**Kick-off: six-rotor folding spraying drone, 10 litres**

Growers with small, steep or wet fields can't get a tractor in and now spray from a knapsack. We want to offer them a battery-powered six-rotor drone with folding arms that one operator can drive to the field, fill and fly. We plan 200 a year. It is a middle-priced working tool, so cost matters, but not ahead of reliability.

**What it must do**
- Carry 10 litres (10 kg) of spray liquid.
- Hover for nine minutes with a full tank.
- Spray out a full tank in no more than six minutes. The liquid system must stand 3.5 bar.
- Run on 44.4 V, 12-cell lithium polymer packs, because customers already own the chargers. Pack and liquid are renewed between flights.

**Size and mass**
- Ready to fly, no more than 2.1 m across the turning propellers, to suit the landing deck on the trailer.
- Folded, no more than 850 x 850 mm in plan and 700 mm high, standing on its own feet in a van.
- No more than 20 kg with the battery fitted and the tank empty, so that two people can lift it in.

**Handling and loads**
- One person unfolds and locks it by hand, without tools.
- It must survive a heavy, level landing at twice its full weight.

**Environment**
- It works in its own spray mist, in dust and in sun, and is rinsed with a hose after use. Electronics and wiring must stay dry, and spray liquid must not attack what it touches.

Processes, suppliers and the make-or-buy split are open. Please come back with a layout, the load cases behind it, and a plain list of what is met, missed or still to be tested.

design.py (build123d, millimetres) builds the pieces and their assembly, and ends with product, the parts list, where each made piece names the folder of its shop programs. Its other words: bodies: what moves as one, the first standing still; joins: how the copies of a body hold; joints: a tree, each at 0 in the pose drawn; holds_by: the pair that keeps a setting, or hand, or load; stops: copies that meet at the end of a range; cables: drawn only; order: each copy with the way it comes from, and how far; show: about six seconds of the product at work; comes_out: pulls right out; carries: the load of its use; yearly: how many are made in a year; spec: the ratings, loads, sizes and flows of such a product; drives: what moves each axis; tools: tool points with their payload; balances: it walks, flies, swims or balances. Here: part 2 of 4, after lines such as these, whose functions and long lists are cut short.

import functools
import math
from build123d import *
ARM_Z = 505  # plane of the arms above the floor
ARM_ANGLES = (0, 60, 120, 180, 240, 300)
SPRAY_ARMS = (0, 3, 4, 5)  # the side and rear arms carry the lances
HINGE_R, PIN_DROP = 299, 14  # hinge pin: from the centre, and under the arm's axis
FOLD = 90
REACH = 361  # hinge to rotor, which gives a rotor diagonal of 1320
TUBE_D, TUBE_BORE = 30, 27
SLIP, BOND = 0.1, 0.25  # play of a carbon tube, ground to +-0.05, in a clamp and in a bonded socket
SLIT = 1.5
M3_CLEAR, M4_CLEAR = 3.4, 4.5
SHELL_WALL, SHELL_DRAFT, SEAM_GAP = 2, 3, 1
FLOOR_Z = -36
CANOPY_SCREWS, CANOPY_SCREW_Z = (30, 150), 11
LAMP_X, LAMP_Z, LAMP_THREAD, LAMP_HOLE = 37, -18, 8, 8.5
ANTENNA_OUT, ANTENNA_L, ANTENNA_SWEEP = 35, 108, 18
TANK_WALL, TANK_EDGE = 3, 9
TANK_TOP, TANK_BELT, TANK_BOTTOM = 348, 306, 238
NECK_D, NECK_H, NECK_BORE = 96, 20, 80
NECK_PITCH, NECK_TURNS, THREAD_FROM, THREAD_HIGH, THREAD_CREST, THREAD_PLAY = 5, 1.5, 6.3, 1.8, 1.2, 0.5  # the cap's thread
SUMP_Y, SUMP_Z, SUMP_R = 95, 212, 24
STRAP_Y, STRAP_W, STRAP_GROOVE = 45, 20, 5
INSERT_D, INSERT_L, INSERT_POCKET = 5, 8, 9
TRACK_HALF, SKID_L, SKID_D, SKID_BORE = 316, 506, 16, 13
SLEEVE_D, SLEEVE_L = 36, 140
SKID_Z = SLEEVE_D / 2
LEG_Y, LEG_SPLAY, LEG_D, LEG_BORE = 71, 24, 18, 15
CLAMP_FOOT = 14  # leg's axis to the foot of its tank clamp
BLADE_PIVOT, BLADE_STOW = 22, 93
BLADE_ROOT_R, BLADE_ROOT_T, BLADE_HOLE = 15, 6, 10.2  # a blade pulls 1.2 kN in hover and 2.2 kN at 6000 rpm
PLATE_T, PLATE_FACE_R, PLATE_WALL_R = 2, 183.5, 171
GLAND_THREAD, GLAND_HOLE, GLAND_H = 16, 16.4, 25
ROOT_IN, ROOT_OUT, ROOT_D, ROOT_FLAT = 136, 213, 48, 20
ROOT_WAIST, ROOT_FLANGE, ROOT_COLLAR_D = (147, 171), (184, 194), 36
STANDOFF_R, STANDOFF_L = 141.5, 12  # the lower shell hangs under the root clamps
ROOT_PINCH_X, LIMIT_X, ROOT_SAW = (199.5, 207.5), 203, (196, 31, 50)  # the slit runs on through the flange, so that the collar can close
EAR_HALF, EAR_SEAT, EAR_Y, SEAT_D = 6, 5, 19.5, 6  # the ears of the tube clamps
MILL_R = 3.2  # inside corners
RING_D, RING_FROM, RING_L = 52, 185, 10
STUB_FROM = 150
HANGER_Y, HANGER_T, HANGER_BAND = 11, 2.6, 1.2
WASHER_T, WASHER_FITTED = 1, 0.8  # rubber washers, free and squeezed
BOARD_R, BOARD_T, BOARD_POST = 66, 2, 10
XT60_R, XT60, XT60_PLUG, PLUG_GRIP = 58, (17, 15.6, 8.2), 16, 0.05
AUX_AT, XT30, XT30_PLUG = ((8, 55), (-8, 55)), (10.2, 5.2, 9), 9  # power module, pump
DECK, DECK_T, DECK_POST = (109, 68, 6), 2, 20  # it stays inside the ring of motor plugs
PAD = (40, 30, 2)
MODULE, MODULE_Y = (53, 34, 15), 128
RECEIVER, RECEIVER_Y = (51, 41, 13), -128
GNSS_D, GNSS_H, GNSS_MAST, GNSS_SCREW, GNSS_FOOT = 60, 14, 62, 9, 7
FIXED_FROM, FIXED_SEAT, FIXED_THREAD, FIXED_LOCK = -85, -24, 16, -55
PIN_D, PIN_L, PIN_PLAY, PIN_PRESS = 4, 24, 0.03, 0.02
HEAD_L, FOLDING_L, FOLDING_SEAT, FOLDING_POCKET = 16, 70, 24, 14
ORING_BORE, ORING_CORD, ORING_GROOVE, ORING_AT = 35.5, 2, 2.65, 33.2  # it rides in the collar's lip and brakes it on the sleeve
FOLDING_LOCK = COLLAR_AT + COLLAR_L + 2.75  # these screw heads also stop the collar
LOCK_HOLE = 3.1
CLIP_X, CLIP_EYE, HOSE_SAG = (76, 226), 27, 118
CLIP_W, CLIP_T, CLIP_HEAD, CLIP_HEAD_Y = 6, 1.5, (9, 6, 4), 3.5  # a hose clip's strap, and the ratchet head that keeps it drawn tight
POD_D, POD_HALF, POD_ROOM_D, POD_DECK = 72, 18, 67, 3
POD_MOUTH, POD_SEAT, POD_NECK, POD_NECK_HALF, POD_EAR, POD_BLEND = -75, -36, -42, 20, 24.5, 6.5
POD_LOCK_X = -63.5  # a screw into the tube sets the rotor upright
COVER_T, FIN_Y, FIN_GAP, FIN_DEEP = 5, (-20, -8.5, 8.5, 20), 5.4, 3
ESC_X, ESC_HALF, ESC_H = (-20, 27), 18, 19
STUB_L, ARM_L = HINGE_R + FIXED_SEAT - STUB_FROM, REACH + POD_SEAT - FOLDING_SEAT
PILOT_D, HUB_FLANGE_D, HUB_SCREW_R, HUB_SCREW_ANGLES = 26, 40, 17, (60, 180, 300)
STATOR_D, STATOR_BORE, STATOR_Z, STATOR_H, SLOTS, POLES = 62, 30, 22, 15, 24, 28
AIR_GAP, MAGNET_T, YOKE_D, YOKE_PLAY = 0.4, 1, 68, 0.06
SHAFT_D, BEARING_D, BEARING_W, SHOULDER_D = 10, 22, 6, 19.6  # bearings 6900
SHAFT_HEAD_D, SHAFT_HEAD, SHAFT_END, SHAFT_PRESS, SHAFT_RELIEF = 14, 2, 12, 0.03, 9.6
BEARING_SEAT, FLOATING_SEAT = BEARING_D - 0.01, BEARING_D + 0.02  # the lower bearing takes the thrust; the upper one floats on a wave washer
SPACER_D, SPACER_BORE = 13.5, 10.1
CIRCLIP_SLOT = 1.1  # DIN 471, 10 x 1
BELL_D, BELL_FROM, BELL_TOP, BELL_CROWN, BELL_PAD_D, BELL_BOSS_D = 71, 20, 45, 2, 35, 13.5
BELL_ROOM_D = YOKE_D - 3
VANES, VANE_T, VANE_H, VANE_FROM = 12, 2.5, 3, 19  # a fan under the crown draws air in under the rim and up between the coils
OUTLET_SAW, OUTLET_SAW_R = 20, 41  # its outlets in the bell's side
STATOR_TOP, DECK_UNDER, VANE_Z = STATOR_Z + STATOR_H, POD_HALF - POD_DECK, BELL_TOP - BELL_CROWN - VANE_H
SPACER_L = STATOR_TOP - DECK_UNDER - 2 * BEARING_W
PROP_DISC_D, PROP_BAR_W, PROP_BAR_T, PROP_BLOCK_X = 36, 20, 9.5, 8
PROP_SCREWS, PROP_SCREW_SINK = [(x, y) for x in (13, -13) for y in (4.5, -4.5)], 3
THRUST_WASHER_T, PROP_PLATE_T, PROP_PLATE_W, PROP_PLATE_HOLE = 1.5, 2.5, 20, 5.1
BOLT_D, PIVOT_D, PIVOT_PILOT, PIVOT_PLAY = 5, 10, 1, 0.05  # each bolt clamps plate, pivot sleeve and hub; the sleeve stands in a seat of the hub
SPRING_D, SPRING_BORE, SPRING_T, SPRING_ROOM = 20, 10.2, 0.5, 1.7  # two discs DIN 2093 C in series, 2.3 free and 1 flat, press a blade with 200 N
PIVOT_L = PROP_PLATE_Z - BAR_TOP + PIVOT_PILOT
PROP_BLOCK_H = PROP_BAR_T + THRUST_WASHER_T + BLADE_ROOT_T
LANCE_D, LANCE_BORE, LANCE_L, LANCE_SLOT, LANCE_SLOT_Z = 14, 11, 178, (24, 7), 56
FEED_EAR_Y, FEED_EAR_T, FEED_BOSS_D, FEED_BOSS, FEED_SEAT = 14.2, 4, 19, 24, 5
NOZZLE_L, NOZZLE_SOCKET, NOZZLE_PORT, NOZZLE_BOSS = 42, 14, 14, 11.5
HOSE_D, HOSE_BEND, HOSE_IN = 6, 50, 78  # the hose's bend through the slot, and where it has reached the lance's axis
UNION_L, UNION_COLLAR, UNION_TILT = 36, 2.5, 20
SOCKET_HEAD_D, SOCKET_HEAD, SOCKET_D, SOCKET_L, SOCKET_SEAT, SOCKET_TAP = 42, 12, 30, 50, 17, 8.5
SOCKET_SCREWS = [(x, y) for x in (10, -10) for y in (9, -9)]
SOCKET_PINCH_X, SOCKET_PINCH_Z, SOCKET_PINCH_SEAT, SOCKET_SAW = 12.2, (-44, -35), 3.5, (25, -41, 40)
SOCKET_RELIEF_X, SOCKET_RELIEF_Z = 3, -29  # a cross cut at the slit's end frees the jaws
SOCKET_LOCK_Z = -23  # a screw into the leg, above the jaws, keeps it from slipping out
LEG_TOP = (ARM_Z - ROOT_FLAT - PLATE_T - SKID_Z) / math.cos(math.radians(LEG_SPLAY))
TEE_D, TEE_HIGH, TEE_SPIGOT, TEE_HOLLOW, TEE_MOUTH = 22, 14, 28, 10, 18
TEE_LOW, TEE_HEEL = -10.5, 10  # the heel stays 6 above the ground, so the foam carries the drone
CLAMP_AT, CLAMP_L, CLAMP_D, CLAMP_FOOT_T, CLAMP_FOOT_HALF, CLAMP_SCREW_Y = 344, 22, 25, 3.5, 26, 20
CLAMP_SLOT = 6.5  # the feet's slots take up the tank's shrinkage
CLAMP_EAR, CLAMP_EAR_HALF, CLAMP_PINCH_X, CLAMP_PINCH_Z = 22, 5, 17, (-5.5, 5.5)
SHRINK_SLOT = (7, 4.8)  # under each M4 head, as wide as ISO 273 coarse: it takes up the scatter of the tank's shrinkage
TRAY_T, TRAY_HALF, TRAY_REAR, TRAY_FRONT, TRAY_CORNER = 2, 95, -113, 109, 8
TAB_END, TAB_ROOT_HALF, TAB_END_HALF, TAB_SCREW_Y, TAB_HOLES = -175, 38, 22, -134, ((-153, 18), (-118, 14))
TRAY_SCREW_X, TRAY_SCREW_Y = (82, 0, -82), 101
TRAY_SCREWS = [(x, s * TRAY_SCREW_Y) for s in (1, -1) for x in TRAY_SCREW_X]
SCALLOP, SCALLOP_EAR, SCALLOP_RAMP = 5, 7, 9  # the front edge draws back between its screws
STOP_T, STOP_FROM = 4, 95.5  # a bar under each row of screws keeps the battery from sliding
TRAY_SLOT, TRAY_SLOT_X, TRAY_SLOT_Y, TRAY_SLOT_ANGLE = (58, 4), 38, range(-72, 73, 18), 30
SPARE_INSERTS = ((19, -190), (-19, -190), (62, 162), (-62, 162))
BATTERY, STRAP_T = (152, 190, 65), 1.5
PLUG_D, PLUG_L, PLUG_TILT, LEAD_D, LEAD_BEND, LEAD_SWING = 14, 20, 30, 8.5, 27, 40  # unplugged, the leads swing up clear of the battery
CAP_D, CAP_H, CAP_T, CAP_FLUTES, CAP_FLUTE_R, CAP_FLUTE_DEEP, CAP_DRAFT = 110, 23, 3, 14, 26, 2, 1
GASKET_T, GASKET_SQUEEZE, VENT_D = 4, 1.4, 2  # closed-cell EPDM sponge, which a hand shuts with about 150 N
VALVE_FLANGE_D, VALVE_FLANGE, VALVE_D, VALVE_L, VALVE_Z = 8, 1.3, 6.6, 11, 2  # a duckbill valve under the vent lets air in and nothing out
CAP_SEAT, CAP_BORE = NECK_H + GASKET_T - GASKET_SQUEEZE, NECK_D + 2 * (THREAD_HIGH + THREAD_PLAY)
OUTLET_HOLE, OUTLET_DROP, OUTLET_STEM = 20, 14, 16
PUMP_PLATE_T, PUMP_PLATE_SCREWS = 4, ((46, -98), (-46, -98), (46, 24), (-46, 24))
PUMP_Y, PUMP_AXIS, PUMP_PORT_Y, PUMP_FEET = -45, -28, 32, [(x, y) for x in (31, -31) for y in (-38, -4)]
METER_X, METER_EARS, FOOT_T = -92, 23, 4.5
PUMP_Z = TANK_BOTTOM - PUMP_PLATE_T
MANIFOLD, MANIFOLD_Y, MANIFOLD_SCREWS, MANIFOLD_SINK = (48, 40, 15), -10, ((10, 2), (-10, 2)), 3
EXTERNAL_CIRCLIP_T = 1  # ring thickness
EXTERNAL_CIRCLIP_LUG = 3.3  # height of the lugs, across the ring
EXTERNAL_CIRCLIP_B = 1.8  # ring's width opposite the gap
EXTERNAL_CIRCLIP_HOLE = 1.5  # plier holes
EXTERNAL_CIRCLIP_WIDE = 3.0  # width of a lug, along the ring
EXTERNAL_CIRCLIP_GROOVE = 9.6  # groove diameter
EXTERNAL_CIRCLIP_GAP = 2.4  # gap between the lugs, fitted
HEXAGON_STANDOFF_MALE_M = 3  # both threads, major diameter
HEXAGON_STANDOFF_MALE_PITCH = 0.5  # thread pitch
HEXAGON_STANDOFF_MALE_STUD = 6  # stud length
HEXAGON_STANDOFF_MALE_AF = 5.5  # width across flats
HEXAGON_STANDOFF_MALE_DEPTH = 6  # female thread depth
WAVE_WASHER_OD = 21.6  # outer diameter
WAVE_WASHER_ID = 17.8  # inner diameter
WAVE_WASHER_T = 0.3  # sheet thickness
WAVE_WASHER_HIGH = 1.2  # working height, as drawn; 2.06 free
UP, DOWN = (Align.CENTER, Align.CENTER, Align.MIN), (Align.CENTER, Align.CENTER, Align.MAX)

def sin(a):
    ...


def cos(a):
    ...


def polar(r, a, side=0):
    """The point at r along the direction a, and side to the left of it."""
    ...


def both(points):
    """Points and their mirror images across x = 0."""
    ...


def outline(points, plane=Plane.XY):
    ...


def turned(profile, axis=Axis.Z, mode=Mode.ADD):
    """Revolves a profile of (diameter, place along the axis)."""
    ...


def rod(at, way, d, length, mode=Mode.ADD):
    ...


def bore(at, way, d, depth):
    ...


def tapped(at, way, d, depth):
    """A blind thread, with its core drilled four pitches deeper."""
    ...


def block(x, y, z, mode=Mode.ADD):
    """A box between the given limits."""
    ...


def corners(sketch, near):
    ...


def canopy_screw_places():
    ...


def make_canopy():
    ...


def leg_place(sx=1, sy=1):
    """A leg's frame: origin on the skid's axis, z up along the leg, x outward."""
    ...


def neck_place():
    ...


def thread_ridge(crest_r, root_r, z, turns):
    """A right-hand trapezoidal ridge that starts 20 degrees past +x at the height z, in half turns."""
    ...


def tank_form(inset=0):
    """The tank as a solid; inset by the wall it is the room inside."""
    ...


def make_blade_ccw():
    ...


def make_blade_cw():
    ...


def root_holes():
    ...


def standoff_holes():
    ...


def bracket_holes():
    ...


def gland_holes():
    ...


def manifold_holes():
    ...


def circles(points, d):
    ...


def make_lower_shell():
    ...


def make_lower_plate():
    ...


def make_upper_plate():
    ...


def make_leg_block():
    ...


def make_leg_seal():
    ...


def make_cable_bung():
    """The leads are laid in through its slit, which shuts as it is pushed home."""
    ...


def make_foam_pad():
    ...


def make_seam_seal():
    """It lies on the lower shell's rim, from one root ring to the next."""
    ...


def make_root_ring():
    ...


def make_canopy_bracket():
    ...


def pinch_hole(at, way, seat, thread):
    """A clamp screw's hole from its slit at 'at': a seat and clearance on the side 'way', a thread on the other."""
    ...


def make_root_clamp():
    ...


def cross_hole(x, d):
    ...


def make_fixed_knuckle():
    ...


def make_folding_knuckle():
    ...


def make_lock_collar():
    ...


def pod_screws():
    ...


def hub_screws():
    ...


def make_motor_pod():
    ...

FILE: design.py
def make_pod_cover():
    """Its fins, on z = 0, cool the speed controller."""
    with BuildPart() as cover:
        Cylinder(POD_D / 2, COVER_T, align=UP)
        for y in FIN_Y:
            block((-POD_D, POD_D), (y - FIN_GAP / 2, y + FIN_GAP / 2), (0, FIN_DEEP), Mode.SUBTRACT)
        for x, y in pod_screws():
            bore((x, y, 0), (0, 0, 1), M3_CLEAR, COVER_T)
        for s in (1, -1):
            bore((0, s * FEED_EAR_Y, 0), (0, 0, 1), 3, COVER_T)
    return cover.part


def make_stator_hub():
    pilot, seat, c, floor = PILOT_D - 0.04, STATOR_BORE - 0.04, 0.3, STATOR_TOP - BEARING_W - WAVE_WASHER_HIGH
    with BuildPart() as hub:
        turned([(pilot - 2 * c, DECK_UNDER), (pilot, DECK_UNDER + c), (pilot, POD_HALF), (HUB_FLANGE_D, POD_HALF), (HUB_FLANGE_D, STATOR_Z), (seat, STATOR_Z),
                (seat, STATOR_TOP - c), (seat - 2 * c, STATOR_TOP), (FLOATING_SEAT + 2 * c, STATOR_TOP), (FLOATING_SEAT, STATOR_TOP - c), (FLOATING_SEAT, floor),
                (SHOULDER_D, floor), (SHOULDER_D, DECK_UNDER + BEARING_W), (BEARING_SEAT, DECK_UNDER + BEARING_W), (BEARING_SEAT, DECK_UNDER + c),
                (BEARING_SEAT + 2 * c, DECK_UNDER)])
        for x, y in hub_screws():
            bore((x, y, POD_HALF), (0, 0, 1), 3, STATOR_Z - POD_HALF)
    return hub.part


def make_bearing_spacer():
    with BuildPart() as spacer:
        turned([(SPACER_BORE + 0.6, 0), (SPACER_D, 0), (SPACER_D, SPACER_L), (SPACER_BORE + 0.6, SPACER_L), (SPACER_BORE, SPACER_L - 0.3), (SPACER_BORE, 0.3)])
    return spacer.part


def bell_inside():
    """From the rim to the shaft: the magnet ring's seat, the vanes' edges, the pad for the screws and the boss that rests on the bearing."""
    seat, pad = YOKE_D + YOKE_PLAY, STATOR_TOP + 1.5
    return [(seat + 0.6, BELL_FROM), (seat, BELL_FROM + 0.3), (seat, STATOR_TOP), (BELL_ROOM_D, STATOR_TOP), (BELL_ROOM_D, VANE_Z),
            (BELL_PAD_D, VANE_Z), (BELL_PAD_D, pad), (BELL_BOSS_D, pad), (BELL_BOSS_D, STATOR_TOP), (SHAFT_D - SHAFT_PRESS, STATOR_TOP)]


def fan_passage():
    """The room between two vanes."""
    with BuildSketch() as passage:
        Circle(BELL_ROOM_D / 2)
        Circle(VANE_FROM, mode=Mode.SUBTRACT)
        half = 180 / VANES
        add(outline([(VANE_T / 2 / sin(half), 0), polar(BELL_D, -half, VANE_T / 2), polar(BELL_D, half, -VANE_T / 2)]), mode=Mode.INTERSECT)
        fillet(passage.vertices().filter_by(lambda v: abs(v.Y) > 1), MILL_R)
    return passage.sketch


def make_motor_bell():
    with BuildPart() as bell:
        turned([*bell_inside(), (SHAFT_D - SHAFT_PRESS, BELL_TOP - 0.3), (SHAFT_D + 0.6, BELL_TOP), (BELL_D - 2, BELL_TOP), (BELL_D, BELL_TOP - 1), (BELL_D, BELL_FROM)])
        with BuildSketch(Plane.XY.offset(VANE_Z)):
            with PolarLocations(0, VANES):
                add(fan_passage())
            with PolarLocations(OUTLET_SAW_R, VANES):
                Circle(OUTLET_SAW / 2)
        extrude(amount=VANE_H, mode=Mode.SUBTRACT)
        for x, y in PROP_SCREWS:
            bore((x, y, BELL_TOP), (0, 0, -1), 3, BELL_TOP - STATOR_TOP)
    return bell.part


def make_motor_shaft():
    top = BELL_TOP + SHAFT_HEAD
    with BuildPart() as shaft:
        turned([(0, SHAFT_END), (SHAFT_D - 1, SHAFT_END), (SHAFT_D, SHAFT_END + 0.5), (SHAFT_D, DECK_UNDER - CIRCLIP_SLOT), (EXTERNAL_CIRCLIP_GROOVE, DECK_UNDER - CIRCLIP_SLOT),
                (EXTERNAL_CIRCLIP_GROOVE, DECK_UNDER), (SHAFT_D, DECK_UNDER), (SHAFT_D, BELL_TOP - CIRCLIP_SLOT), (SHAFT_RELIEF, BELL_TOP - CIRCLIP_SLOT), (SHAFT_RELIEF, BELL_TOP),
                (SHAFT_HEAD_D - 0.04, BELL_TOP), (SHAFT_HEAD_D - 0.04, top - 0.3), (SHAFT_HEAD_D - 0.64, top), (0, top)])
    return shaft.part


def make_propeller_hub():
    stop = BLADE_PIVOT - (BLADE_ROOT_R + PROP_BLOCK_X * sin(BLADE_STOW - 90)) / cos(BLADE_STOW - 90)  # the block's corners stop the blades
    with BuildPart() as hub:
        with BuildSketch() as plan:
            Circle(PROP_DISC_D / 2)
            SlotCenterToCenter(2 * BLADE_PIVOT, PROP_BAR_W, rotation=90)
            fillet(corners(plan, lambda x, y: abs(abs(x) - PROP_BAR_W / 2) < 0.01 and abs(y) < BLADE_PIVOT - 1), POD_BLEND)
            circles(PROP_SCREWS, M3_CLEAR)
            circles([(0, BLADE_PIVOT), (0, -BLADE_PIVOT)], BOLT_D)
        extrude(amount=PROP_BAR_T)
        for s in (1, -1):
            bore((0, s * BLADE_PIVOT, PROP_BAR_T), (0, 0, -1), PIVOT_D, PIVOT_PILOT)
        for x, y in PROP_SCREWS:
            bore((x, y, PROP_BAR_T), (0, 0, -1), SEAT_D, PROP_SCREW_SINK)
        block((-PROP_BLOCK_X, PROP_BLOCK_X), (-stop, stop), (PROP_BAR_T, PROP_BLOCK_H))
        bore((0, 0, 0), (0, 0, 1), SHAFT_HEAD_D, SHAFT_HEAD + 0.5)
    return hub.part


def make_propeller_plate():
    with BuildPart() as plate:
        with BuildSketch():
            SlotCenterToCenter(2 * BLADE_PIVOT, PROP_PLATE_W, rotation=90)
            circles([(0, BLADE_PIVOT), (0, -BLADE_PIVOT)], PROP_PLATE_HOLE)
        extrude(amount=PROP_PLATE_T)
    return plate.part


def make_pivot_sleeve():
    d, hole, c = PIVOT_D - PIVOT_PLAY, PROP_PLATE_HOLE, 0.3
    with BuildPart() as sleeve:
        turned([(hole, 0), (d - 2 * c, 0), (d, c), (d, PIVOT_L - c), (d - 2 * c, PIVOT_L), (hole, PIVOT_L)])
    return sleeve.part


def make_lance_bracket():
    """z = 0 lies on the pod's cover."""
    seat = LANCE_D + BOND
    with BuildPart() as bracket:
        with BuildSketch():
            RectangleRounded(FEED_BOSS_D, 2 * FEED_EAR_Y + 9, 6)
            circles([(0, FEED_EAR_Y), (0, -FEED_EAR_Y)], M3_CLEAR)
        extrude(amount=-FEED_EAR_T)
        turned([(0, 0), (FEED_BOSS_D, 0), (FEED_BOSS_D, -FEED_BOSS), (seat + 1, -FEED_BOSS), (seat, 0.5 - FEED_BOSS), (seat, -FEED_SEAT), (0, -FEED_SEAT)])
    return bracket.part


# ================================================================ landing gear
def make_leg_socket():
    """The origin lies on the lower plate, which the slanted top bears on."""
    plate = Rot(0, LEG_SPLAY, 0)
    with BuildPart() as socket:
        turned([(0, SOCKET_HEAD), (SOCKET_HEAD_D, SOCKET_HEAD), (SOCKET_HEAD_D, -SOCKET_HEAD), (SOCKET_D, -SOCKET_HEAD - 4), (SOCKET_D, 0.5 - SOCKET_L),
                (SOCKET_D - 1, -SOCKET_L), (LEG_D + SLIP + 1, -SOCKET_L), (LEG_D + SLIP, 0.5 - SOCKET_L), (LEG_D + SLIP, -SOCKET_SEAT), (0, -SOCKET_SEAT)])
        split(bisect_by=Plane(plate), keep=Keep.BOTTOM)
        for x, y in SOCKET_SCREWS:
            tapped((plate * Pos(x, y)).position, -Plane(plate).z_dir, 4, SOCKET_TAP)
        for z in SOCKET_PINCH_Z:
            pinch_hole((SOCKET_PINCH_X, 0, z), (0, 1, 0), SOCKET_PINCH_SEAT, 12)
        x, z, d = SOCKET_SAW
        with BuildSketch(Plane.XZ):
            with Locations((x, z - d)):
                SlotCenterToCenter(2 * d, d, rotation=90)
        extrude(amount=SLIT / 2, both=True, mode=Mode.SUBTRACT)
        block((SOCKET_RELIEF_X, SOCKET_D), (-SOCKET_D, SOCKET_D), (SOCKET_RELIEF_Z - SLIT / 2, SOCKET_RELIEF_Z + SLIT / 2), Mode.SUBTRACT)
        bore((0, 0, SOCKET_LOCK_Z), (0, 1, 0), 3, SOCKET_D)
    return socket.part


def clamp_section():
    with BuildSketch() as section:
        Circle(CLAMP_D / 2)
        Rectangle(CLAMP_FOOT, CLAMP_D, align=(Align.MAX, Align.CENTER))
        Rectangle(CLAMP_EAR, 2 * CLAMP_EAR_HALF, align=(Align.MIN, Align.CENTER))
        with Locations((-CLAMP_FOOT, 0)):
            Rectangle(CLAMP_FOOT_T, 2 * CLAMP_FOOT_HALF, align=(Align.MIN, Align.CENTER))
        fillet(corners(section, lambda x, y: 1 < x < CLAMP_EAR - 1 or x < -1 and abs(abs(y) - CLAMP_D / 2) < 0.01), MILL_R)
        fillet(corners(section, lambda x, y: x > CLAMP_EAR - 1), 1.5)
    return section.sketch


def clamp_slots():
    with BuildSketch(Plane.YZ.offset(-CLAMP_FOOT)) as slots:
        with Locations((CLAMP_SCREW_Y, 0), (-CLAMP_SCREW_Y, 0)):
            SlotOverall(CLAMP_SLOT, M4_CLEAR)
    return slots.sketch


def make_tank_clamp():
    with BuildPart() as clamp:
        extrude(clamp_section(), CLAMP_L / 2, both=True)
        end, seat = CLAMP_L / 2, LEG_D + SLIP
        turned([(0, -end), (seat + 1, -end), (seat, 0.5 - end), (seat, end - 0.5), (seat + 1, end), (0, end)], mode=Mode.SUBTRACT)
        block((0, CLAMP_EAR), (-SLIT / 2, SLIT / 2), (-CLAMP_L, CLAMP_L), Mode.SUBTRACT)
        for z in CLAMP_PINCH_Z:
            bore((CLAMP_PINCH_X, 0, z), (0, 1, 0), M3_CLEAR, CLAMP_EAR_HALF)
            bore((CLAMP_PINCH_X, 0, z), (0, -1, 0), 3, CLAMP_EAR_HALF)
        extrude(clamp_slots(), CLAMP_FOOT_T, dir=(1, 0, 0), mode=Mode.SUBTRACT)
    return clamp.part


def tee_outside():
    top, spigot = TEE_HIGH + TEE_SPIGOT, LEG_BORE - BOND
    return [(spigot - 1, top), (spigot, top - 0.5), (spigot, TEE_HIGH), (LEG_D + 1, TEE_HIGH), (TEE_D, TEE_HIGH - 1.5), (TEE_D, TEE_LOW + (TEE_D - TEE_HEEL) / 2), (TEE_HEEL, TEE_LOW)]


def make_skid_tee():
    with BuildPart() as tee:
        turned([*tee_outside(), (0, TEE_LOW), (0, TEE_HIGH + 2), (TEE_HOLLOW, TEE_HIGH + 2), (TEE_HOLLOW, TEE_HIGH + TEE_SPIGOT)])
        bore((0, -TEE_D, 0), (0, 1, 0), SKID_D + BOND, 2 * TEE_D)
        for s in (1, -1):
            with Locations(Plane((0, s * TEE_D / 2, 0), z_dir=(0, -s, 0))):
                Cone(TEE_MOUTH / 2, 0, TEE_MOUTH / 2, align=UP, mode=Mode.SUBTRACT)
        bore((0, 0, 0), (1, 0, 0), 3, TEE_D)  # a screw into the skid spaces and clocks the legs
    return tee.part


def make_skid_sleeve():
    with BuildPart() as sleeve:
        turned([(SKID_D, 0), (SLEEVE_D, 0), (SLEEVE_D, SLEEVE_L), (SKID_D, SLEEVE_L)])
    return sleeve.part


# ================================================================ tank and what it carries
LEGS = ((1, 1), (1, -1), (-1, 1), (-1, -1))


def clamp_screw_places(lift=0):
    """On the tank's sides, z pointing out."""
    return [leg_place(*leg) * Pos(lift - CLAMP_FOOT, s * CLAMP_SCREW_Y, CLAMP_AT) * Rot(0, 90, 0) for leg in LEGS for s in (1, -1)]


def insert_places():
    return ([Pos(x, y, TANK_TOP) for x, y in (*TRAY_SCREWS, (0, TAB_SCREW_Y), *SPARE_INSERTS)] + [Pos(x, y, TANK_BOTTOM) * Rot(180, 0, 0) for x, y in PUMP_PLATE_SCREWS]
            + clamp_screw_places())


def make_tank():
    with BuildPart() as tank:
        add(tank_form())
        add(tank_form(TANK_WALL), mode=Mode.SUBTRACT)
        with Locations(neck_place() * Pos(0, 0, NECK_H)):
            Cylinder(NECK_BORE / 2, 4 * TANK_WALL, mode=Mode.SUBTRACT)
        bore((0, SUMP_Y, SUMP_Z - 1), (0, 0, 1), OUTLET_HOLE, 2 * TANK_WALL)
    return tank.part


def make_filler_cap():
    """The origin lies under the crown, on the gasket."""
    rim = CAP_T - CAP_H
    with BuildPart() as cap:
        with BuildSketch(Plane.XY.offset(rim)) as plan:
            Circle(CAP_D / 2)
            with PolarLocations(CAP_D / 2 + CAP_FLUTE_R - CAP_FLUTE_DEEP, CAP_FLUTES, start_angle=180 / CAP_FLUTES):
                Circle(CAP_FLUTE_R, mode=Mode.SUBTRACT)
        extrude(amount=CAP_H, taper=CAP_DRAFT)
        turned([(CAP_D - 7, CAP_T), (CAP_D + 2, CAP_T), (CAP_D + 2, CAP_T - 4.5)], mode=Mode.SUBTRACT)
        turned([(0, rim), (CAP_BORE + 0.4, rim), (CAP_BORE, -1), (CAP_BORE - 2, 0), (0, 0)], mode=Mode.SUBTRACT)
        under = THREAD_CREST + (THREAD_HIGH - THREAD_PLAY) / 2 + 0.05  # its flank lies under the neck's
        add(thread_ridge(NECK_D / 2 + THREAD_PLAY, CAP_BORE / 2 + 0.4, THREAD_FROM - CAP_SEAT - under, NECK_TURNS))
        turned([(0, CAP_T), (26, CAP_T), (22, CAP_T + 2), (0, CAP_T + 2)])  # boss round the vent
        turned([(0, 0), (VALVE_D + 1, 0), (VALVE_D + 0.2, 0.4), (VALVE_D + 0.2, VALVE_Z - VALVE_FLANGE + 0.2), (VALVE_FLANGE_D, VALVE_Z - VALVE_FLANGE + 0.2),
                (VALVE_FLANGE_D, VALVE_Z), (0, VALVE_Z)], mode=Mode.SUBTRACT)  # the valve's flange snaps in behind a lip
        turned([(72, CAP_T), (78, CAP_T), (76, CAP_T + 1), (74, CAP_T + 1)])  # ring
        with BuildSketch(Plane.XY.offset(CAP_T)):  # three spokes
            with PolarLocations(25, 3, start_angle=180):
                Rectangle(26, 3)
        extrude(amount=0.8)
        bore((0, 0, 0), (0, 0, 1), VENT_D, CAP_H)
    return cap.part


def make_cap_gasket():
    with BuildPart() as gasket:
        with BuildSketch():
            Circle(NECK_D / 2)
            Circle(NECK_BORE / 2, mode=Mode.SUBTRACT)
        extrude(amount=GASKET_T)
    return gasket.part


def shrink_slots(points, centre=(0, 0)):
    """Slots for screws into the tank. All point at one centre, so the piece keeps its place however far the tank has shrunk."""
    for x, y in points:
        with Locations((x, y)):
            SlotOverall(*SHRINK_SLOT, rotation=math.degrees(math.atan2(y - centre[1], x - centre[0])), mode=Mode.SUBTRACT)


def scalloped(half):
    """The outline of a right half, closed by the tray's front edge and mirrored."""
    near, far = SCALLOP_EAR, TRAY_SCREW_X[0] - SCALLOP_EAR
    half = [*half, (TRAY_HALF, TRAY_FRONT), (far, TRAY_FRONT), (far - SCALLOP_RAMP, TRAY_FRONT - SCALLOP), (near + SCALLOP_RAMP, TRAY_FRONT - SCALLOP), (near, TRAY_FRONT)]
    return outline([*half, *[(-x, y) for x, y in half[::-1]]])


def make_battery_stop():
    with BuildPart() as stop:
        with BuildSketch() as flat:
            add(scalloped([(TRAY_HALF, STOP_FROM)]))
            fillet(corners(flat, lambda x, y: y > STOP_FROM + 1), TRAY_CORNER)
            fillet(corners(flat, lambda x, y: y < STOP_FROM + 1), 2)
            shrink_slots([(x, TRAY_SCREW_Y) for x in TRAY_SCREW_X])
        extrude(amount=STOP_T)
    return stop.part


def make_battery_tray():
    with BuildPart() as tray:
        with BuildSketch() as flat:
            add(scalloped([(TAB_END_HALF, TAB_END), (TAB_ROOT_HALF, TRAY_REAR), (TRAY_HALF, TRAY_REAR)]))
            fillet(flat.vertices(), TRAY_CORNER)
            shrink_slots([*TRAY_SCREWS, (0, TAB_SCREW_Y)])
            for y, d in TAB_HOLES:
                circles([(0, y)], d)
            for s in (1, -1):
                with Locations(*[(s * TRAY_SLOT_X, y) for y in TRAY_SLOT_Y]):
                    SlotOverall(*TRAY_SLOT, rotation=-s * TRAY_SLOT_ANGLE, mode=Mode.SUBTRACT)
            with Locations(*both([(BATTERY[0] / 2 + STRAP_T / 2, s * STRAP_Y) for s in (1, -1)])):
                SlotCenterToCenter(STRAP_W + 1, 4, rotation=90, mode=Mode.SUBTRACT)
        extrude(amount=TRAY_T)
    return tray.part


def pump_screws():
    return [(x, PUMP_Y + y) for x, y in PUMP_FEET] + [(METER_X, PUMP_Y + PUMP_PORT_Y + s * METER_EARS) for s in (1, -1)]


def make_pump_plate():
    (right, rear), (left, front) = PUMP_PLATE_SCREWS[0], PUMP_PLATE_SCREWS[3]
    tab, edge, middle = PUMP_Y + PUMP_PORT_Y, 9, (0, (rear + front) / 2)
    with BuildPart() as plate:
        with BuildSketch() as flat:
            add(outline([(right + edge, rear - edge), (right + edge, front + edge), (METER_X - edge, front + edge), (METER_X - edge, tab - METER_EARS - edge),
                         (left - edge, tab - METER_EARS - edge), (left - edge, rear - edge)]))
            fillet(flat.vertices(), 6)
            with Locations(middle):
                RectangleRounded(44, front - rear - 16, 8, mode=Mode.SUBTRACT)
            shrink_slots(PUMP_PLATE_SCREWS, middle)
            circles(pump_screws(), 3)
        extrude(amount=PUMP_PLATE_T)
    return plate.part


# ================================================================ bought parts
def hexagon(flats, z, h, mode=Mode.ADD):
    extrude(outline([polar(flats / 2 / cos(30), 60 * k) for k in range(6)], Plane.XY.offset(z)), h, dir=(0, 0, 1), mode=mode)


@functools.cache
def make_button_screw(d, length):
    head, high, key = {3: (5.7, 1.65, 2), 4: (7.6, 2.2, 2.5), 5: (9.5, 2.75, 3)}[d]  # ISO 7380
    with BuildPart() as screw:
        turned([(0, -length), (d, -length), (d, 0), (head, 0), (head, 0.2 * high), (0.82 * head, 0.66 * high), (0.5 * head, high), (0, high)])
        hexagon(key, 0.3 * high, high, Mode.SUBTRACT)
    return screw.part


@functools.cache
def make_cap_screw(d, length):
    head, key = {3: (5.5, 2.5), 4: (7, 3)}[d]  # ISO 4762
    with BuildPart() as screw:
        turned([(0, -length), (d, -length), (d, 0), (head, 0), (head, d), (0, d)])
        hexagon(key, 0.45 * d, d, Mode.SUBTRACT)
    return screw.part


def tube(length):
    turned([(TUBE_BORE, 0), (TUBE_D, 0), (TUBE_D, length), (TUBE_BORE, length)], Axis.X)


def make_stub_tube():
    with BuildPart() as stub:
        tube(STUB_L)
        bore((LIMIT_X - STUB_FROM, 0, 0), (0, 0, 1), LOCK_HOLE, TUBE_D)
        cross_hole(HINGE_R + FIXED_LOCK - STUB_FROM, LOCK_HOLE)
    return stub.part


def make_arm_tube():
    with BuildPart() as arm:
        tube(ARM_L)
        cross_hole(FOLDING_LOCK - FOLDING_SEAT, LOCK_HOLE)
        bore((REACH + POD_LOCK_X - FOLDING_SEAT, 0, 0), (0, 0, 1), LOCK_HOLE, TUBE_D)
    return arm.part


@functools.cache
def make_leg():
    """z = 0 lies on the skid tee's shoulder."""
    length = LEG_TOP - SOCKET_SEAT - TEE_HIGH
    with BuildPart() as leg:
        turned([(LEG_BORE, 0), (LEG_D, 0), (LEG_D, length), (LEG_BORE, length)])
        bore((0, 0, LEG_TOP + SOCKET_LOCK_Z - TEE_HIGH), (0, 1, 0), LOCK_HOLE, LEG_D)
    return leg.part


def make_skid():
    with BuildPart() as skid:
        rod((0, -SKID_L / 2, 0), (0, 1, 0), SKID_D, SKID_L)
        bore((0, -SKID_L / 2, 0), (0, 1, 0), SKID_BORE, SKID_L)
        for s in (1, -1):
            bore((0, s * LEG_Y, 0), (1, 0, 0), LOCK_HOLE, SKID_D)
    return skid.part


def make_lance():
    with BuildPart() as lance:
        turned([(LANCE_BORE, 0), (LANCE_D, 0), (LANCE_D, LANCE_L), (LANCE_BORE, LANCE_L)])
        with BuildSketch(Plane.YZ):
            with Locations((0, LANCE_SLOT_Z - FEED_SEAT)):
                SlotOverall(*LANCE_SLOT, rotation=90)
        extrude(amount=-LANCE_D, mode=Mode.SUBTRACT)
        bore((0, 0, LANCE_L - NOZZLE_SOCKET / 2), (0, 1, 0), LOCK_HOLE, LANCE_D)
    return lance.part


@functools.cache
def make_ring(inside, outside, high):
    """A washer, or a length of tube."""
    with BuildPart() as ring:
        turned([(inside, 0), (outside, 0), (outside, high), (inside, high)])
    return ring.part


@functools.cache
def make_nut(d, flats, high):
    with BuildPart() as nut:
        hexagon(flats, 0, high)
        bore((0, 0, 0), (0, 0, 1), d, high)
    return nut.part


def make_hexagon_standoff_male_standoff(length):
    up, down = (Align.CENTER, Align.CENTER, Align.MIN), (Align.CENTER, Align.CENTER, Align.MAX)
    with BuildPart() as standoff:
        Cylinder(0.59 * HEXAGON_STANDOFF_MALE_AF, length, align=up)
        chamfer(standoff.edges().filter_by(GeomType.CIRCLE), 0.08 * HEXAGON_STANDOFF_MALE_AF)  # turned ends, which cut the hexagon's corners
        with BuildSketch():
            RegularPolygon(HEXAGON_STANDOFF_MALE_AF / 2, 6, major_radius=False, rotation=30)
        extrude(amount=length, mode=Mode.INTERSECT)
        with Locations((0, 0, length)):
            Cylinder(HEXAGON_STANDOFF_MALE_M / 2, HEXAGON_STANDOFF_MALE_DEPTH, align=down, mode=Mode.SUBTRACT)  # female thread, at its major diameter
        Cylinder(HEXAGON_STANDOFF_MALE_M / 2 - 0.65 * HEXAGON_STANDOFF_MALE_PITCH, 1.5 * HEXAGON_STANDOFF_MALE_PITCH, align=down)  # undercut
        with Locations((0, 0, -1.5 * HEXAGON_STANDOFF_MALE_PITCH)):
            Cylinder(HEXAGON_STANDOFF_MALE_M / 2, HEXAGON_STANDOFF_MALE_STUD - 1.5 * HEXAGON_STANDOFF_MALE_PITCH, align=down)  # stud
        chamfer(standoff.edges().group_by(Axis.Z)[0], 0.6 * HEXAGON_STANDOFF_MALE_PITCH)
    return standoff.part


def make_tank_insert():
    with BuildPart() as insert:  # as set, without its knurl
        Cylinder(INSERT_D / 2, INSERT_L, align=DOWN)
        bore((0, 0, 0), (0, 0, -1), 4, INSERT_L)
    return insert.part


def make_breather_valve():
    """A duckbill, which hangs from its flange on z = 0."""
    with BuildPart() as valve:
        turned([(0, 0), (VALVE_FLANGE_D, 0), (VALVE_FLANGE_D, -VALVE_FLANGE), (VALVE_D, -VALVE_FLANGE), (VALVE_D, -VALVE_L), (0, -VALVE_L)])
        for s in (1, -1):
            extrude(outline([(s * 0.6, -VALVE_L), (s * 4, -VALVE_L), (s * 4, -4)], Plane.XZ), VALVE_D, both=True, mode=Mode.SUBTRACT)
        turned([(0, 0), (4, 0), (4, -5), (0, 1 - VALVE_L)], mode=Mode.SUBTRACT)
    return valve.part


@functools.cache
def make_grommet(hole, inside, panel):
    with BuildPart() as grommet:
        turned([(inside, 2), (hole + 4, 2), (hole + 4, 0), (hole, 0), (hole, -panel), (hole + 2, -panel), (hole, -panel - 2), (inside, -panel - 2)])
    return grommet.part


def make_gland():
    with BuildPart() as gland:
        turned([(0, -8), (GLAND_THREAD, -8), (GLAND_THREAD, 0), (15.2, 0), (15.2, 5.5), (21.2, 5.5), (21.2, 19), (20.1, 20), (15.2, GLAND_H), (0, GLAND_H)])
        hexagon(19, 0, 3.5)
        bore((0, 0, -8), (0, 0, 1), LEAD_D + 0.5, GLAND_H + 8)
    return gland.part


def make_hinge_pin():
    with BuildPart() as pin:
        Cylinder(PIN_D / 2, PIN_L, align=UP)
        chamfer(pin.edges().filter_by(GeomType.CIRCLE), 0.4)
    return pin.part


def make_o_ring():
    with BuildPart() as ring:
        Torus((ORING_BORE + ORING_CORD) / 2, ORING_CORD / 2)
    return ring.part


def make_hose_clip():
    """Its strap runs from the stem round the tube and out through the ratchet head, where the tail is cut flush."""
    outside = TUBE_D / 2 + CLIP_T
    with BuildPart() as clip:
        with BuildSketch(Plane.YZ):
            Circle(outside)
            Rectangle(5, CLIP_EYE, align=(Align.CENTER, Align.MAX))
            with Locations((0, -CLIP_EYE)):
                Circle(HOSE_D / 2 + 2.5)
            circles([(0, -CLIP_EYE)], HOSE_D + 1.5)
        extrude(amount=CLIP_W / 2, both=True)
        with Locations((0, CLIP_HEAD_Y, -outside - CLIP_HEAD[2])):
            Box(*CLIP_HEAD, align=UP)
            Box(CLIP_W + 0.6, 2 * CLIP_T, outside, align=UP, mode=Mode.SUBTRACT)  # the head's slot, and the gap between the strap's ends
            Box(CLIP_W, CLIP_T, outside, align=(Align.CENTER, Align.MIN, Align.MIN))  # the tail
        bore((-CLIP_W, 0, 0), (1, 0, 0), TUBE_D, 2 * CLIP_W)
    return clip.part


def make_hose_hanger():
    """A P-clip, closed, with its screw on the origin."""
    eye = (HANGER_Y, HOSE_D / 2 + HANGER_BAND)
    with BuildPart() as hanger:
        with BuildSketch(Plane.YZ):
            with Locations(eye):
                Circle(HOSE_D / 2 + HANGER_BAND)
            with Locations((-5, 0)):
                Rectangle(HANGER_Y + 5, HANGER_T, align=(Align.MIN, Align.MIN))
            circles([eye], HOSE_D + 0.2)
        extrude(amount=5, both=True)
        bore((0, 0, 0), (0, 0, 1), M3_CLEAR, HANGER_T)
    return hanger.part


def wave_washer_helper(radius):
    turns = [math.radians(10 * i) for i in range(36)]
    wave = (WAVE_WASHER_HIGH - WAVE_WASHER_T) / 2
    return Edge.make_spline([(radius * math.cos(a), radius * math.sin(a), wave + wave * math.cos(3 * a)) for a in turns], periodic=True)

def make_wave_washer_washer():
    with BuildPart() as washer:
        sheet = Face.make_surface_from_curves(wave_washer_helper(WAVE_WASHER_ID / 2), wave_washer_helper(WAVE_WASHER_OD / 2))  # the waved underside
        extrude(sheet, amount=WAVE_WASHER_T, dir=(0, 0, 1))
    return washer.part


def make_bearing_inner():
    return make_ring(SHAFT_D, 13.8, BEARING_W)


def make_bearing_outer():
    with BuildPart() as ring:  # with its seals, which lie a little under the faces
        turned([(14.3, 0.3), (18.6, 0.3), (18.6, 0), (BEARING_D, 0), (BEARING_D, BEARING_W), (18.6, BEARING_W), (18.6, BEARING_W - 0.3), (14.3, BEARING_W - 0.3)])
    return ring.part


def make_external_circlip_ring():
    inner = EXTERNAL_CIRCLIP_GROOVE / 2  # it sits on the groove's floor
    across = EXTERNAL_CIRCLIP_GAP / 2 + EXTERNAL_CIRCLIP_WIDE / 2  # from the middle to a plier hole
    with BuildPart() as ring:
        with BuildSketch() as flat:
            with Locations((0, 0.2 * EXTERNAL_CIRCLIP_B)):
                Circle(inner + 0.8 * EXTERNAL_CIRCLIP_B)  # off centre: the ring thins towards its lugs
            with Locations((-across, -0.6 * inner), (across, -0.6 * inner)):
                Rectangle(EXTERNAL_CIRCLIP_WIDE, inner + EXTERNAL_CIRCLIP_LUG, align=(Align.CENTER, Align.MAX))
            Circle(inner + EXTERNAL_CIRCLIP_LUG, mode=Mode.INTERSECT)
            Circle(inner, mode=Mode.SUBTRACT)
            Rectangle(EXTERNAL_CIRCLIP_GAP, inner + 2 * EXTERNAL_CIRCLIP_LUG, align=(Align.CENTER, Align.MAX), mode=Mode.SUBTRACT)
            fillet(flat.vertices(), 0.15 * EXTERNAL_CIRCLIP_B)
            down = math.sqrt((inner + EXTERNAL_CIRCLIP_LUG - EXTERNAL_CIRCLIP_HOLE) ** 2 - across**2)
            with Locations((-across, -down), (across, -down)):
                Circle(EXTERNAL_CIRCLIP_HOLE / 2, mode=Mode.SUBTRACT)  # for the pliers
        extrude(amount=EXTERNAL_CIRCLIP_T)
    return ring.part


def make_stator():
    with BuildPart() as stator:
        with BuildSketch():  # the stack: pole shoes, teeth and back iron
            Circle(STATOR_D / 2)
            Circle(STATOR_D / 2 - 1.5, mode=Mode.SUBTRACT)
            with PolarLocations(STATOR_D / 2, SLOTS, start_angle=180 / SLOTS):
                Rectangle(4, 1.6, mode=Mode.SUBTRACT)
            with PolarLocations(STATOR_D / 2 - 6, SLOTS):
                Rectangle(10, 2.6)
            Circle(HUB_FLANGE_D / 2 + 0.5)
            Circle(STATOR_BORE / 2, mode=Mode.SUBTRACT)
        extrude(amount=STATOR_H)
        with Locations((0, 0, STATOR_H / 2)):  # a coil on each tooth
            with PolarLocations(STATOR_D / 2 - 6, SLOTS):
                Box(8, 5, STATOR_H + 4)
    return stator.part


def make_magnet_ring():
    inside = STATOR_D + 2 * AIR_GAP
    with BuildPart() as ring:
        with BuildSketch():
            Circle(inside / 2 + MAGNET_T)
            with PolarLocations(inside / 2, POLES):
                Rectangle(3 * MAGNET_T, 1.4, mode=Mode.SUBTRACT)
            Circle(inside / 2, mode=Mode.SUBTRACT)
        extrude(amount=STATOR_H)
        add(make_ring(inside + 2 * MAGNET_T, YOKE_D, STATOR_H))
    return ring.part


def make_case(size, radius=3):
    with BuildPart() as case:
        with BuildSketch():
            RectangleRounded(*size[:2], radius)
        extrude(amount=size[2])
        chamfer(case.edges().group_by(Axis.Z)[-1], 1)
    return case.part


def make_disc_springs():
    """Two discs, rim to rim."""
    t, h = SPRING_T, (SPRING_ROOM + 0.2) / 2
    with BuildPart() as springs:
        turned([(SPRING_BORE, 0), (SPRING_D, h - t), (SPRING_D, h + t), (SPRING_BORE, 2 * h), (SPRING_BORE, 2 * h - t), (SPRING_D - 0.6, h), (SPRING_BORE, t)])
    return springs.part


def make_union():
    """Its body, between the two release collars. The hoses end on a stop in the middle."""
    near, far, hole, a, b = UNION_COLLAR, UNION_L - UNION_COLLAR, HOSE_D + 0.2, UNION_L / 2 - 1, UNION_L / 2 + 1
    with BuildPart() as union:
        turned([(hole, near), (12.8, near), (12.8, near + 10), (10.5, near + 12), (10.5, far - 12), (12.8, far - 10), (12.8, far), (hole, far), (hole, b), (4, b), (4, a), (hole, a)])
    return union.part


def make_nozzle():
    """Push-in port, filter, drip valve, cap nut and flat-fan tip. z = 0 lies on the lance's end, and it sprays along z."""
    lock = (0, 0, -NOZZLE_SOCKET / 2)
    with BuildPart() as nozzle:
        turned([(0, -NOZZLE_SOCKET), (18, -NOZZLE_SOCKET), (18, 20), (25, 20), (25, 34), (21, 36), (11, 36), (10, NOZZLE_L), (0, NOZZLE_L)])
        rod((7, 0, 10), (1, 0, 0), 13, 7)
        rod((14, 0, 10), (1, 0, 0), 17, 7)
        rod(lock, (0, 1, 0), 7, NOZZLE_BOSS)
        turned([(0, -NOZZLE_SOCKET), (LANCE_D + SLIP, -NOZZLE_SOCKET), (LANCE_D + SLIP, 0), (HOSE_D + 0.2, 0), (HOSE_D + 0.2, NOZZLE_PORT), (4, NOZZLE_PORT), (4, 36),
                (1.2, 39), (1.2, NOZZLE_L), (0, NOZZLE_L)], mode=Mode.SUBTRACT)
        bore(lock, (0, 1, 0), 3, NOZZLE_BOSS)
    return nozzle.part


def make_skid_plug():
    with BuildPart() as plug:
        turned([(0, -10), (SKID_BORE, -10), (SKID_BORE, 0), (SKID_D + 8, 0), (SKID_D + 6, 2), (0, 2)])
    return plug.part


def make_lamp():
    with BuildPart() as lamp:
        turned([(0, -8), (LAMP_THREAD, -8), (LAMP_THREAD, 0), (12.5, 0), (11.5, 1.2), (7, 1.2), (4, 2.2), (0, 2.2)])
    return lamp.part


def make_antenna():
    with BuildPart() as antenna:
        turned([(0, -8), (6, -8), (6, 0), (11, 0), (11, 22), (9, 23), (9, ANTENNA_OUT), (0, ANTENNA_OUT)])  # SMA bulkhead socket
        rod((0, -5.5, ANTENNA_OUT), (0, 1, 0), 12, 11)
        with Locations(Plane((0, 0, ANTENNA_OUT), z_dir=(cos(ANTENNA_SWEEP), -sin(ANTENNA_SWEEP), 0))):
            Cone(5.2, 3.5, ANTENNA_L, align=UP)
    return antenna.part


def make_gnss_mast():
    with BuildPart() as mast:
        turned([(0, 0), (26, 0), (26, GNSS_FOOT), (8, GNSS_FOOT), (8, GNSS_MAST - 3), (30, GNSS_MAST - 3), (30, GNSS_MAST), (0, GNSS_MAST)])
        for s in (1, -1):
            bore((s * GNSS_SCREW, 0, 0), (0, 0, 1), 3, GNSS_FOOT)
    return mast.part


def make_gnss():
    with BuildPart() as gnss:
        turned([(0, 0), (GNSS_D, 0), (GNSS_D, GNSS_H - 4), (GNSS_D - 10, GNSS_H), (0, GNSS_H)])
    return gnss.part


def make_power_socket():
    """XT60, lying on the board with its mouth toward +x. The chamfered side is its key."""
    long, wide, high = XT60
    with BuildPart() as socket:
        Box(long, wide, high, align=UP)
        extrude(keyed(wide - 2, high - 2, Plane((long / 2, 0, high / 2), (0, 1, 0), (1, 0, 0))), 7, dir=(-1, 0, 0), mode=Mode.SUBTRACT)
    return socket.part


def keyed(wide, high, plane):
    w, h, c = wide / 2, high / 2, high / 3
    return outline([(-w, -h), (w - c, -h), (w, c - h), (w, h - c), (w - c, h), (-w, h)], plane)


def make_power_plug():
    long, wide, high = XT60
    with BuildPart() as plug:
        extrude(keyed(wide, high, Plane.YZ), XT60_PLUG, dir=(1, 0, 0))
        extrude(keyed(wide - 2 + PLUG_GRIP, high - 2 + PLUG_GRIP, Plane.YZ), 7, dir=(-1, 0, 0))
    return plug.part


def make_aux_socket():
    with BuildPart() as socket:
        extrude(keyed(*XT30[:2], Plane.XY), XT30[2], dir=(0, 0, 1))
        extrude(keyed(XT30[0] - 1.4, XT30[1] - 1.4, Plane.XY.offset(XT30[2])), 5, dir=(0, 0, -1), mode=Mode.SUBTRACT)
    return socket.part


def make_aux_plug():
    with BuildPart() as plug:
        extrude(keyed(*XT30[:2], Plane.XY), XT30_PLUG, dir=(0, 0, 1))
        extrude(keyed(XT30[0] - 1.4 + PLUG_GRIP, XT30[1] - 1.4 + PLUG_GRIP, Plane.XY), 5, dir=(0, 0, -1))
    return plug.part


def make_main_plug():
    """A mated pair of single-pole plugs."""
    with BuildPart() as plug:
        turned([(0, -PLUG_L), (LEAD_D + 1.5, -PLUG_L), (PLUG_D, 6 - PLUG_L), (PLUG_D, -0.5), (PLUG_D - 1.5, 0), (PLUG_D, 0.5), (PLUG_D, PLUG_L - 6), (LEAD_D + 1.5, PLUG_L), (0, PLUG_L)])
    return plug.part


def make_battery():
    with BuildPart() as pack:
        Box(*BATTERY, align=UP)
        fillet(pack.edges().filter_by(Axis.Y).group_by(Axis.Z)[-1], 5)
    return pack.part


def make_strap():
    high = BATTERY[2] + TRAY_T
    with BuildPart() as strap:
        for grow, mode in ((STRAP_T, Mode.ADD), (0, Mode.SUBTRACT)):
            with BuildSketch(Plane.XZ) as loop:
                with Locations((0, high / 2)):
                    Rectangle(BATTERY[0] + 2 * grow, high + 2 * grow)
                fillet(corners(loop, lambda x, y: y > high / 2), 5 + grow)
            extrude(amount=STRAP_W / 2, both=True, mode=mode)
    return strap.part


def make_outlet():
    """An elbow whose stem, pushed through the grommet, ends in a strainer."""
    with BuildPart() as outlet:
        turned([(0, -OUTLET_DROP - 8), (18, -OUTLET_DROP - 8), (18, -4), (24, -4), (24, -2), (OUTLET_STEM, -2), (OUTLET_STEM, 20), (0, 20)])
        rod((0, 0, -OUTLET_DROP), (1, 0, 0), 14, 26)
        bore((0, 0, -OUTLET_DROP - 5), (0, 0, 1), 11, OUTLET_DROP + 23)
        bore((0, 0, -OUTLET_DROP), (1, 0, 0), 10.2, 26)
        for a in (0, 60, 120):
            with Locations(Location((0, 0, 11), (0, 0, a))):
                Box(20, 1.5, 11, mode=Mode.SUBTRACT)
    return outlet.part


def make_pump():
    """Foot, motor, crank case and valve head; it hangs from z = 0."""
    with BuildPart() as pump:
        block((-38, 38), (-45, 3), (-FOOT_T, 0))
        block((-14, 14), (-45, 3), (-10, 0))
        rod((0, -60, PUMP_AXIS), (0, 1, 0), 46, 64)
        block((-25, 25), (3, 50), (-52, -5))
        block((-16, 16), (50, 63), (-44, -12))
        rod((0, PUMP_PORT_Y, PUMP_AXIS), (1, 0, 0), 15, 38)
        rod((0, PUMP_PORT_Y, PUMP_AXIS), (-1, 0, 0), 13, 38)
        bore((38, PUMP_PORT_Y, PUMP_AXIS), (-1, 0, 0), 10.2, 14)
        bore((-38, PUMP_PORT_Y, PUMP_AXIS), (1, 0, 0), 8.2, 14)
        bore((-38, PUMP_PORT_Y, PUMP_AXIS), (1, 0, 0), 5, 76)
        for y, d, length in ((-60, 6.04, 80), (-48, 27, 38), (4, 22, 12)):  # the rotor's bearings and rooms
            bore((0, y, PUMP_AXIS), (0, 1, 0), d, length)
        for x, y in PUMP_FEET:
            bore((x, y, 0), (0, 0, -1), M3_CLEAR, FOOT_T)
    return pump.part


def make_pump_rotor():
    with BuildPart() as rotor:
        rod((0, -59.9, 0), (0, 1, 0), 6, 79.8)
        rod((0, -47, 0), (0, 1, 0), 26, 36)
        rod((1.5, 6, 0), (0, 1, 0), 17, 8)  # the eccentric that works the diaphragm
    return rotor.part


def make_flow_meter():
    with BuildPart() as meter:
        with BuildSketch():
            SlotCenterToCenter(2 * METER_EARS, 10, rotation=90)
            circles([(0, METER_EARS), (0, -METER_EARS)], M3_CLEAR)
        extrude(amount=-FOOT_T)
        rod((0, 0, 0), (0, 0, -1), 34, 37)
        rod((-28, 0, PUMP_AXIS), (1, 0, 0), 13, 56)
        bore((-28, 0, PUMP_AXIS), (1, 0, 0), 5, 56)
        for s in (1, -1):
            bore((s * 28, 0, PUMP_AXIS), (-s, 0, 0), 8.2, 12)
    return meter.part


def manifold_ports():
    """Mouth, outward direction and hose: the inlet, then an outlet for each arm with a lance."""
    x, y, z = MANIFOLD[0] / 2, MANIFOLD[1] / 2, -MANIFOLD[2] / 2
    return [((-x, 11, z), (-1, 0, 0), 8), ((x, -8, z), (1, 0, 0), HOSE_D), ((-x, -8, z), (-1, 0, 0), HOSE_D), ((-7, -y, z), (0, -1, 0), HOSE_D), ((7, -y, z), (0, -1, 0), HOSE_D)]


def make_manifold():
    with BuildPart() as manifold:
        Box(*MANIFOLD, align=DOWN)
        fillet(manifold.edges().filter_by(Axis.Z), 3)
        for at, out, d in manifold_ports():
            bore(at, -Vector(out), d + 0.2, 9)
            bore(at, -Vector(out), 4, MANIFOLD[0] / 2 + 1 if out[0] else 12)
        bore((0, -8, -MANIFOLD[2] / 2), (0, 1, 0), 4.4, 20)
        for x, y in MANIFOLD_SCREWS:
            bore((x, y, 0), (0, 0, -1), M3_CLEAR, MANIFOLD[2])
            bore((x, y, -MANIFOLD[2]), (0, 0, 1), SEAT_D, MANIFOLD_SINK)
    return manifold.part


# ================================================================ places
def round_bend(place, angle):
    """Where a battery lead that runs along -z has turned by the angle toward +y."""
    r = math.copysign(LEAD_BEND, angle)
    return place * Pos(0, r, 0) * Rot(angle, 0, 0) * Pos(0, -r, 0)


ARMS = range(len(ARM_ANGLES))
BODY, FLIP, ALONG_X = Pos(0, 0, ARM_Z), Rot(180, 0, 0), Rot(0, 90, 0)
ROOTS = [BODY * Rot(0, 0, a) for a in ARM_ANGLES]
HINGES = [root * Pos(HINGE_R, 0, 0) for root in ROOTS]
HANGING = [hinge * Pos(0, 0, -PIN_DROP) * Rot(0, FOLD, 0) * Pos(0, 0, PIN_DROP) for hinge in HINGES]
PODS = [arm * Pos(REACH, 0, 0) for arm in HANGING]
PIVOTS = [pod * Pos(0, s * BLADE_PIVOT, 0) * Rot(0, 0, 180 + s * (BLADE_STOW - 90)) for pod in PODS for s in (1, -1)]
FEEDS = [PODS[i] * Pos(0, 0, -POD_HALF - COVER_T) for i in SPRAY_ARMS]
UNIONS = [feed * Pos(HOSE_BEND * (sin(UNION_TILT) - 1), 0, HOSE_BEND * cos(UNION_TILT) - HOSE_IN) * Rot(0, UNION_TILT - 90, 0) for feed in FEEDS]
NOZZLES = [feed * Pos(0, 0, -FEED_SEAT - LANCE_L) * FLIP for feed in FEEDS]
LEG_PLACES = [leg_place(*leg) for leg in LEGS]
SKID_ENDS = [Pos(sx * TRACK_HALF, sy * SKID_L / 2, SKID_Z) * Rot(-90 * sy, 0, 0) for sx, sy in LEGS]
SIDES = (Rot(-90, 0, 0), Rot(90, 0, 0))
PLATE_TOP, BOARD_Z = ROOT_FLAT + PLATE_T, BOARD_POST - ROOT_FLAT
BOARD_TOP = BOARD_Z + BOARD_T
DECK_TOP = BOARD_TOP + DECK_POST + DECK_T
PADS = [BODY * Pos(0, 0, DECK_TOP) * Rot(0, 0, 90), BODY * Pos(0, MODULE_Y, PLATE_TOP), BODY * Pos(0, RECEIVER_Y, PLATE_TOP)]
CONTROLLER_Z, UNITS_Z = DECK_TOP + PAD[2], PLATE_TOP + PAD[2]
GLANDS = [BODY * Pos(x, y, -PLATE_TOP) for x, y in gland_holes()]
SWINGS = [round_bend(gland * Pos(0, 0, -GLAND_H), -LEAD_SWING) for gland in GLANDS]
PLUGS = [round_bend(swing, LEAD_SWING + PLUG_TILT) * Pos(0, 0, -PLUG_L) for swing in SWINGS]
PUMP = Pos(0, PUMP_Y, PUMP_Z)
METER = Pos(METER_X, PUMP_Y + PUMP_PORT_Y, PUMP_Z)
MANIFOLD_AT = BODY * Pos(0, MANIFOLD_Y, FLOOR_Z - WASHER_FITTED)
FLOOR_SCREWS = [root * Pos(STANDOFF_R, 0, FLOOR_Z) * FLIP for root in ROOTS]
HANGERS = [FLOOR_SCREWS[i] * Rot(0, 0, 180 * i) for i in SPRAY_ARMS]
SHELL_SCREWS = [FLOOR_SCREWS[i] for i in ARMS if i not in SPRAY_ARMS] + [BODY * place for place in canopy_screw_places()]
SEALED = SHELL_SCREWS + [BODY * Pos(x, y, FLOOR_Z) * FLIP for x, y in manifold_holes()]

if __name__ == "__main__":
    root_clamp, root_ring, stub, arm_tube = make_root_clamp(), make_root_ring(), make_stub_tube(), make_arm_tube()
    fixed, folding, collar, pin, o_ring, clip = make_fixed_knuckle(), make_folding_knuckle(), make_lock_collar(), make_hinge_pin(), make_o_ring(), make_hose_clip()
    pod, cover, hub, bell, shaft = make_motor_pod(), make_pod_cover(), make_stator_hub(), make_motor_bell(), make_motor_shaft()
    stator, magnets, inner, outer, circlip = make_stator(), make_magnet_ring(), make_bearing_inner(), make_bearing_outer(), make_external_circlip_ring()
    spacer, wave, pivot_sleeve, springs = make_bearing_spacer(), make_wave_washer_washer(), make_pivot_sleeve(), make_disc_springs()
    esc, prop_hub, prop_plate = make_case((ESC_X[1] - ESC_X[0], 2 * ESC_HALF, ESC_H), 7), make_propeller_hub(), make_propeller_plate()
    ccw, cw, feed, lance, union, nozzle = make_blade_ccw(), make_blade_cw(), make_lance_bracket(), make_lance(), make_union(), make_nozzle()
    socket, clamp, tee, skid, sleeve, skid_plug = make_leg_socket(), make_tank_clamp(), make_skid_tee(), make_skid(), make_skid_sleeve(), make_skid_plug()
    leg_block, leg_seal, bung, hanger, insert, stop = make_leg_block(), make_leg_seal(), make_cable_bung(), make_hose_hanger(), make_tank_insert(), make_battery_stop()
    bracket, seal, pad, gland = make_canopy_bracket(), make_seam_seal(), make_foam_pad(), make_gland()
    standoff, deck_post = make_hexagon_standoff_male_standoff(STANDOFF_L), make_hexagon_standoff_male_standoff(DECK_POST)
    xt60, xt60_plug, xt30, xt30_plug, main_plug = make_power_socket(), make_power_plug(), make_aux_socket(), make_aux_plug(), make_main_plug()
    mast, gnss, lamp, strap, button, cap = make_gnss_mast(), make_gnss(), make_lamp(), make_strap(), make_button_screw, make_cap_screw
    assembly = Compound(children=[
        BODY * Pos(0, 0, -PLATE_TOP) * make_lower_plate(),  # Lower plate-1
        BODY * Pos(0, 0, ROOT_FLAT) * make_upper_plate(),  # Upper plate-1
        BODY * make_canopy(),  # Canopy-1
        BODY * make_lower_shell(),  # Lower shell-1
        *[root * Pos(0, 0, -SEAM_GAP / 2) * seal for root in ROOTS],  # Seam seal
        *[root * root_clamp for root in ROOTS],  # Root clamp
        *[root * Pos(RING_FROM, 0, 0) * root_ring for root in ROOTS],  # Root ring
        *[root * Pos(ROOT_IN, 0, 0) * ALONG_X * bung for root in ROOTS],  # Cable bung
        *[BODY * Pos(x, y, PLATE_TOP) * cap(4, 8) for x, y in root_holes()],  # Upper plate screw
        *[BODY * Pos(x, y, -PLATE_TOP) * FLIP * cap(4, 8) for x, y in root_holes()],  # Lower plate screw
        *[BODY * Pos(x, y, -PLATE_TOP) * FLIP * standoff for x, y in standoff_holes()],  # Shell standoff
        *[BODY * Pos(x, y, -ROOT_FLAT) * make_nut(3, 5.5, 2.4) for x, y in manifold_holes()],  # Standoff nut
        *[root * Pos(x, EAR_Y, EAR_SEAT) * cap(3, 10) for root in ROOTS for x in ROOT_PINCH_X],  # Root pinch screw
        *[root * Pos(LIMIT_X, 0, ROOT_COLLAR_D / 2) * button(3, 5) for root in ROOTS],  # Limit screw
        *[BODY * Rot(0, 0, a) * bracket for a in CANOPY_SCREWS],  # Canopy bracket
        *[BODY * Pos(x, y, PLATE_TOP) * button(3, 6) for x, y in bracket_holes()],  # Bracket screw
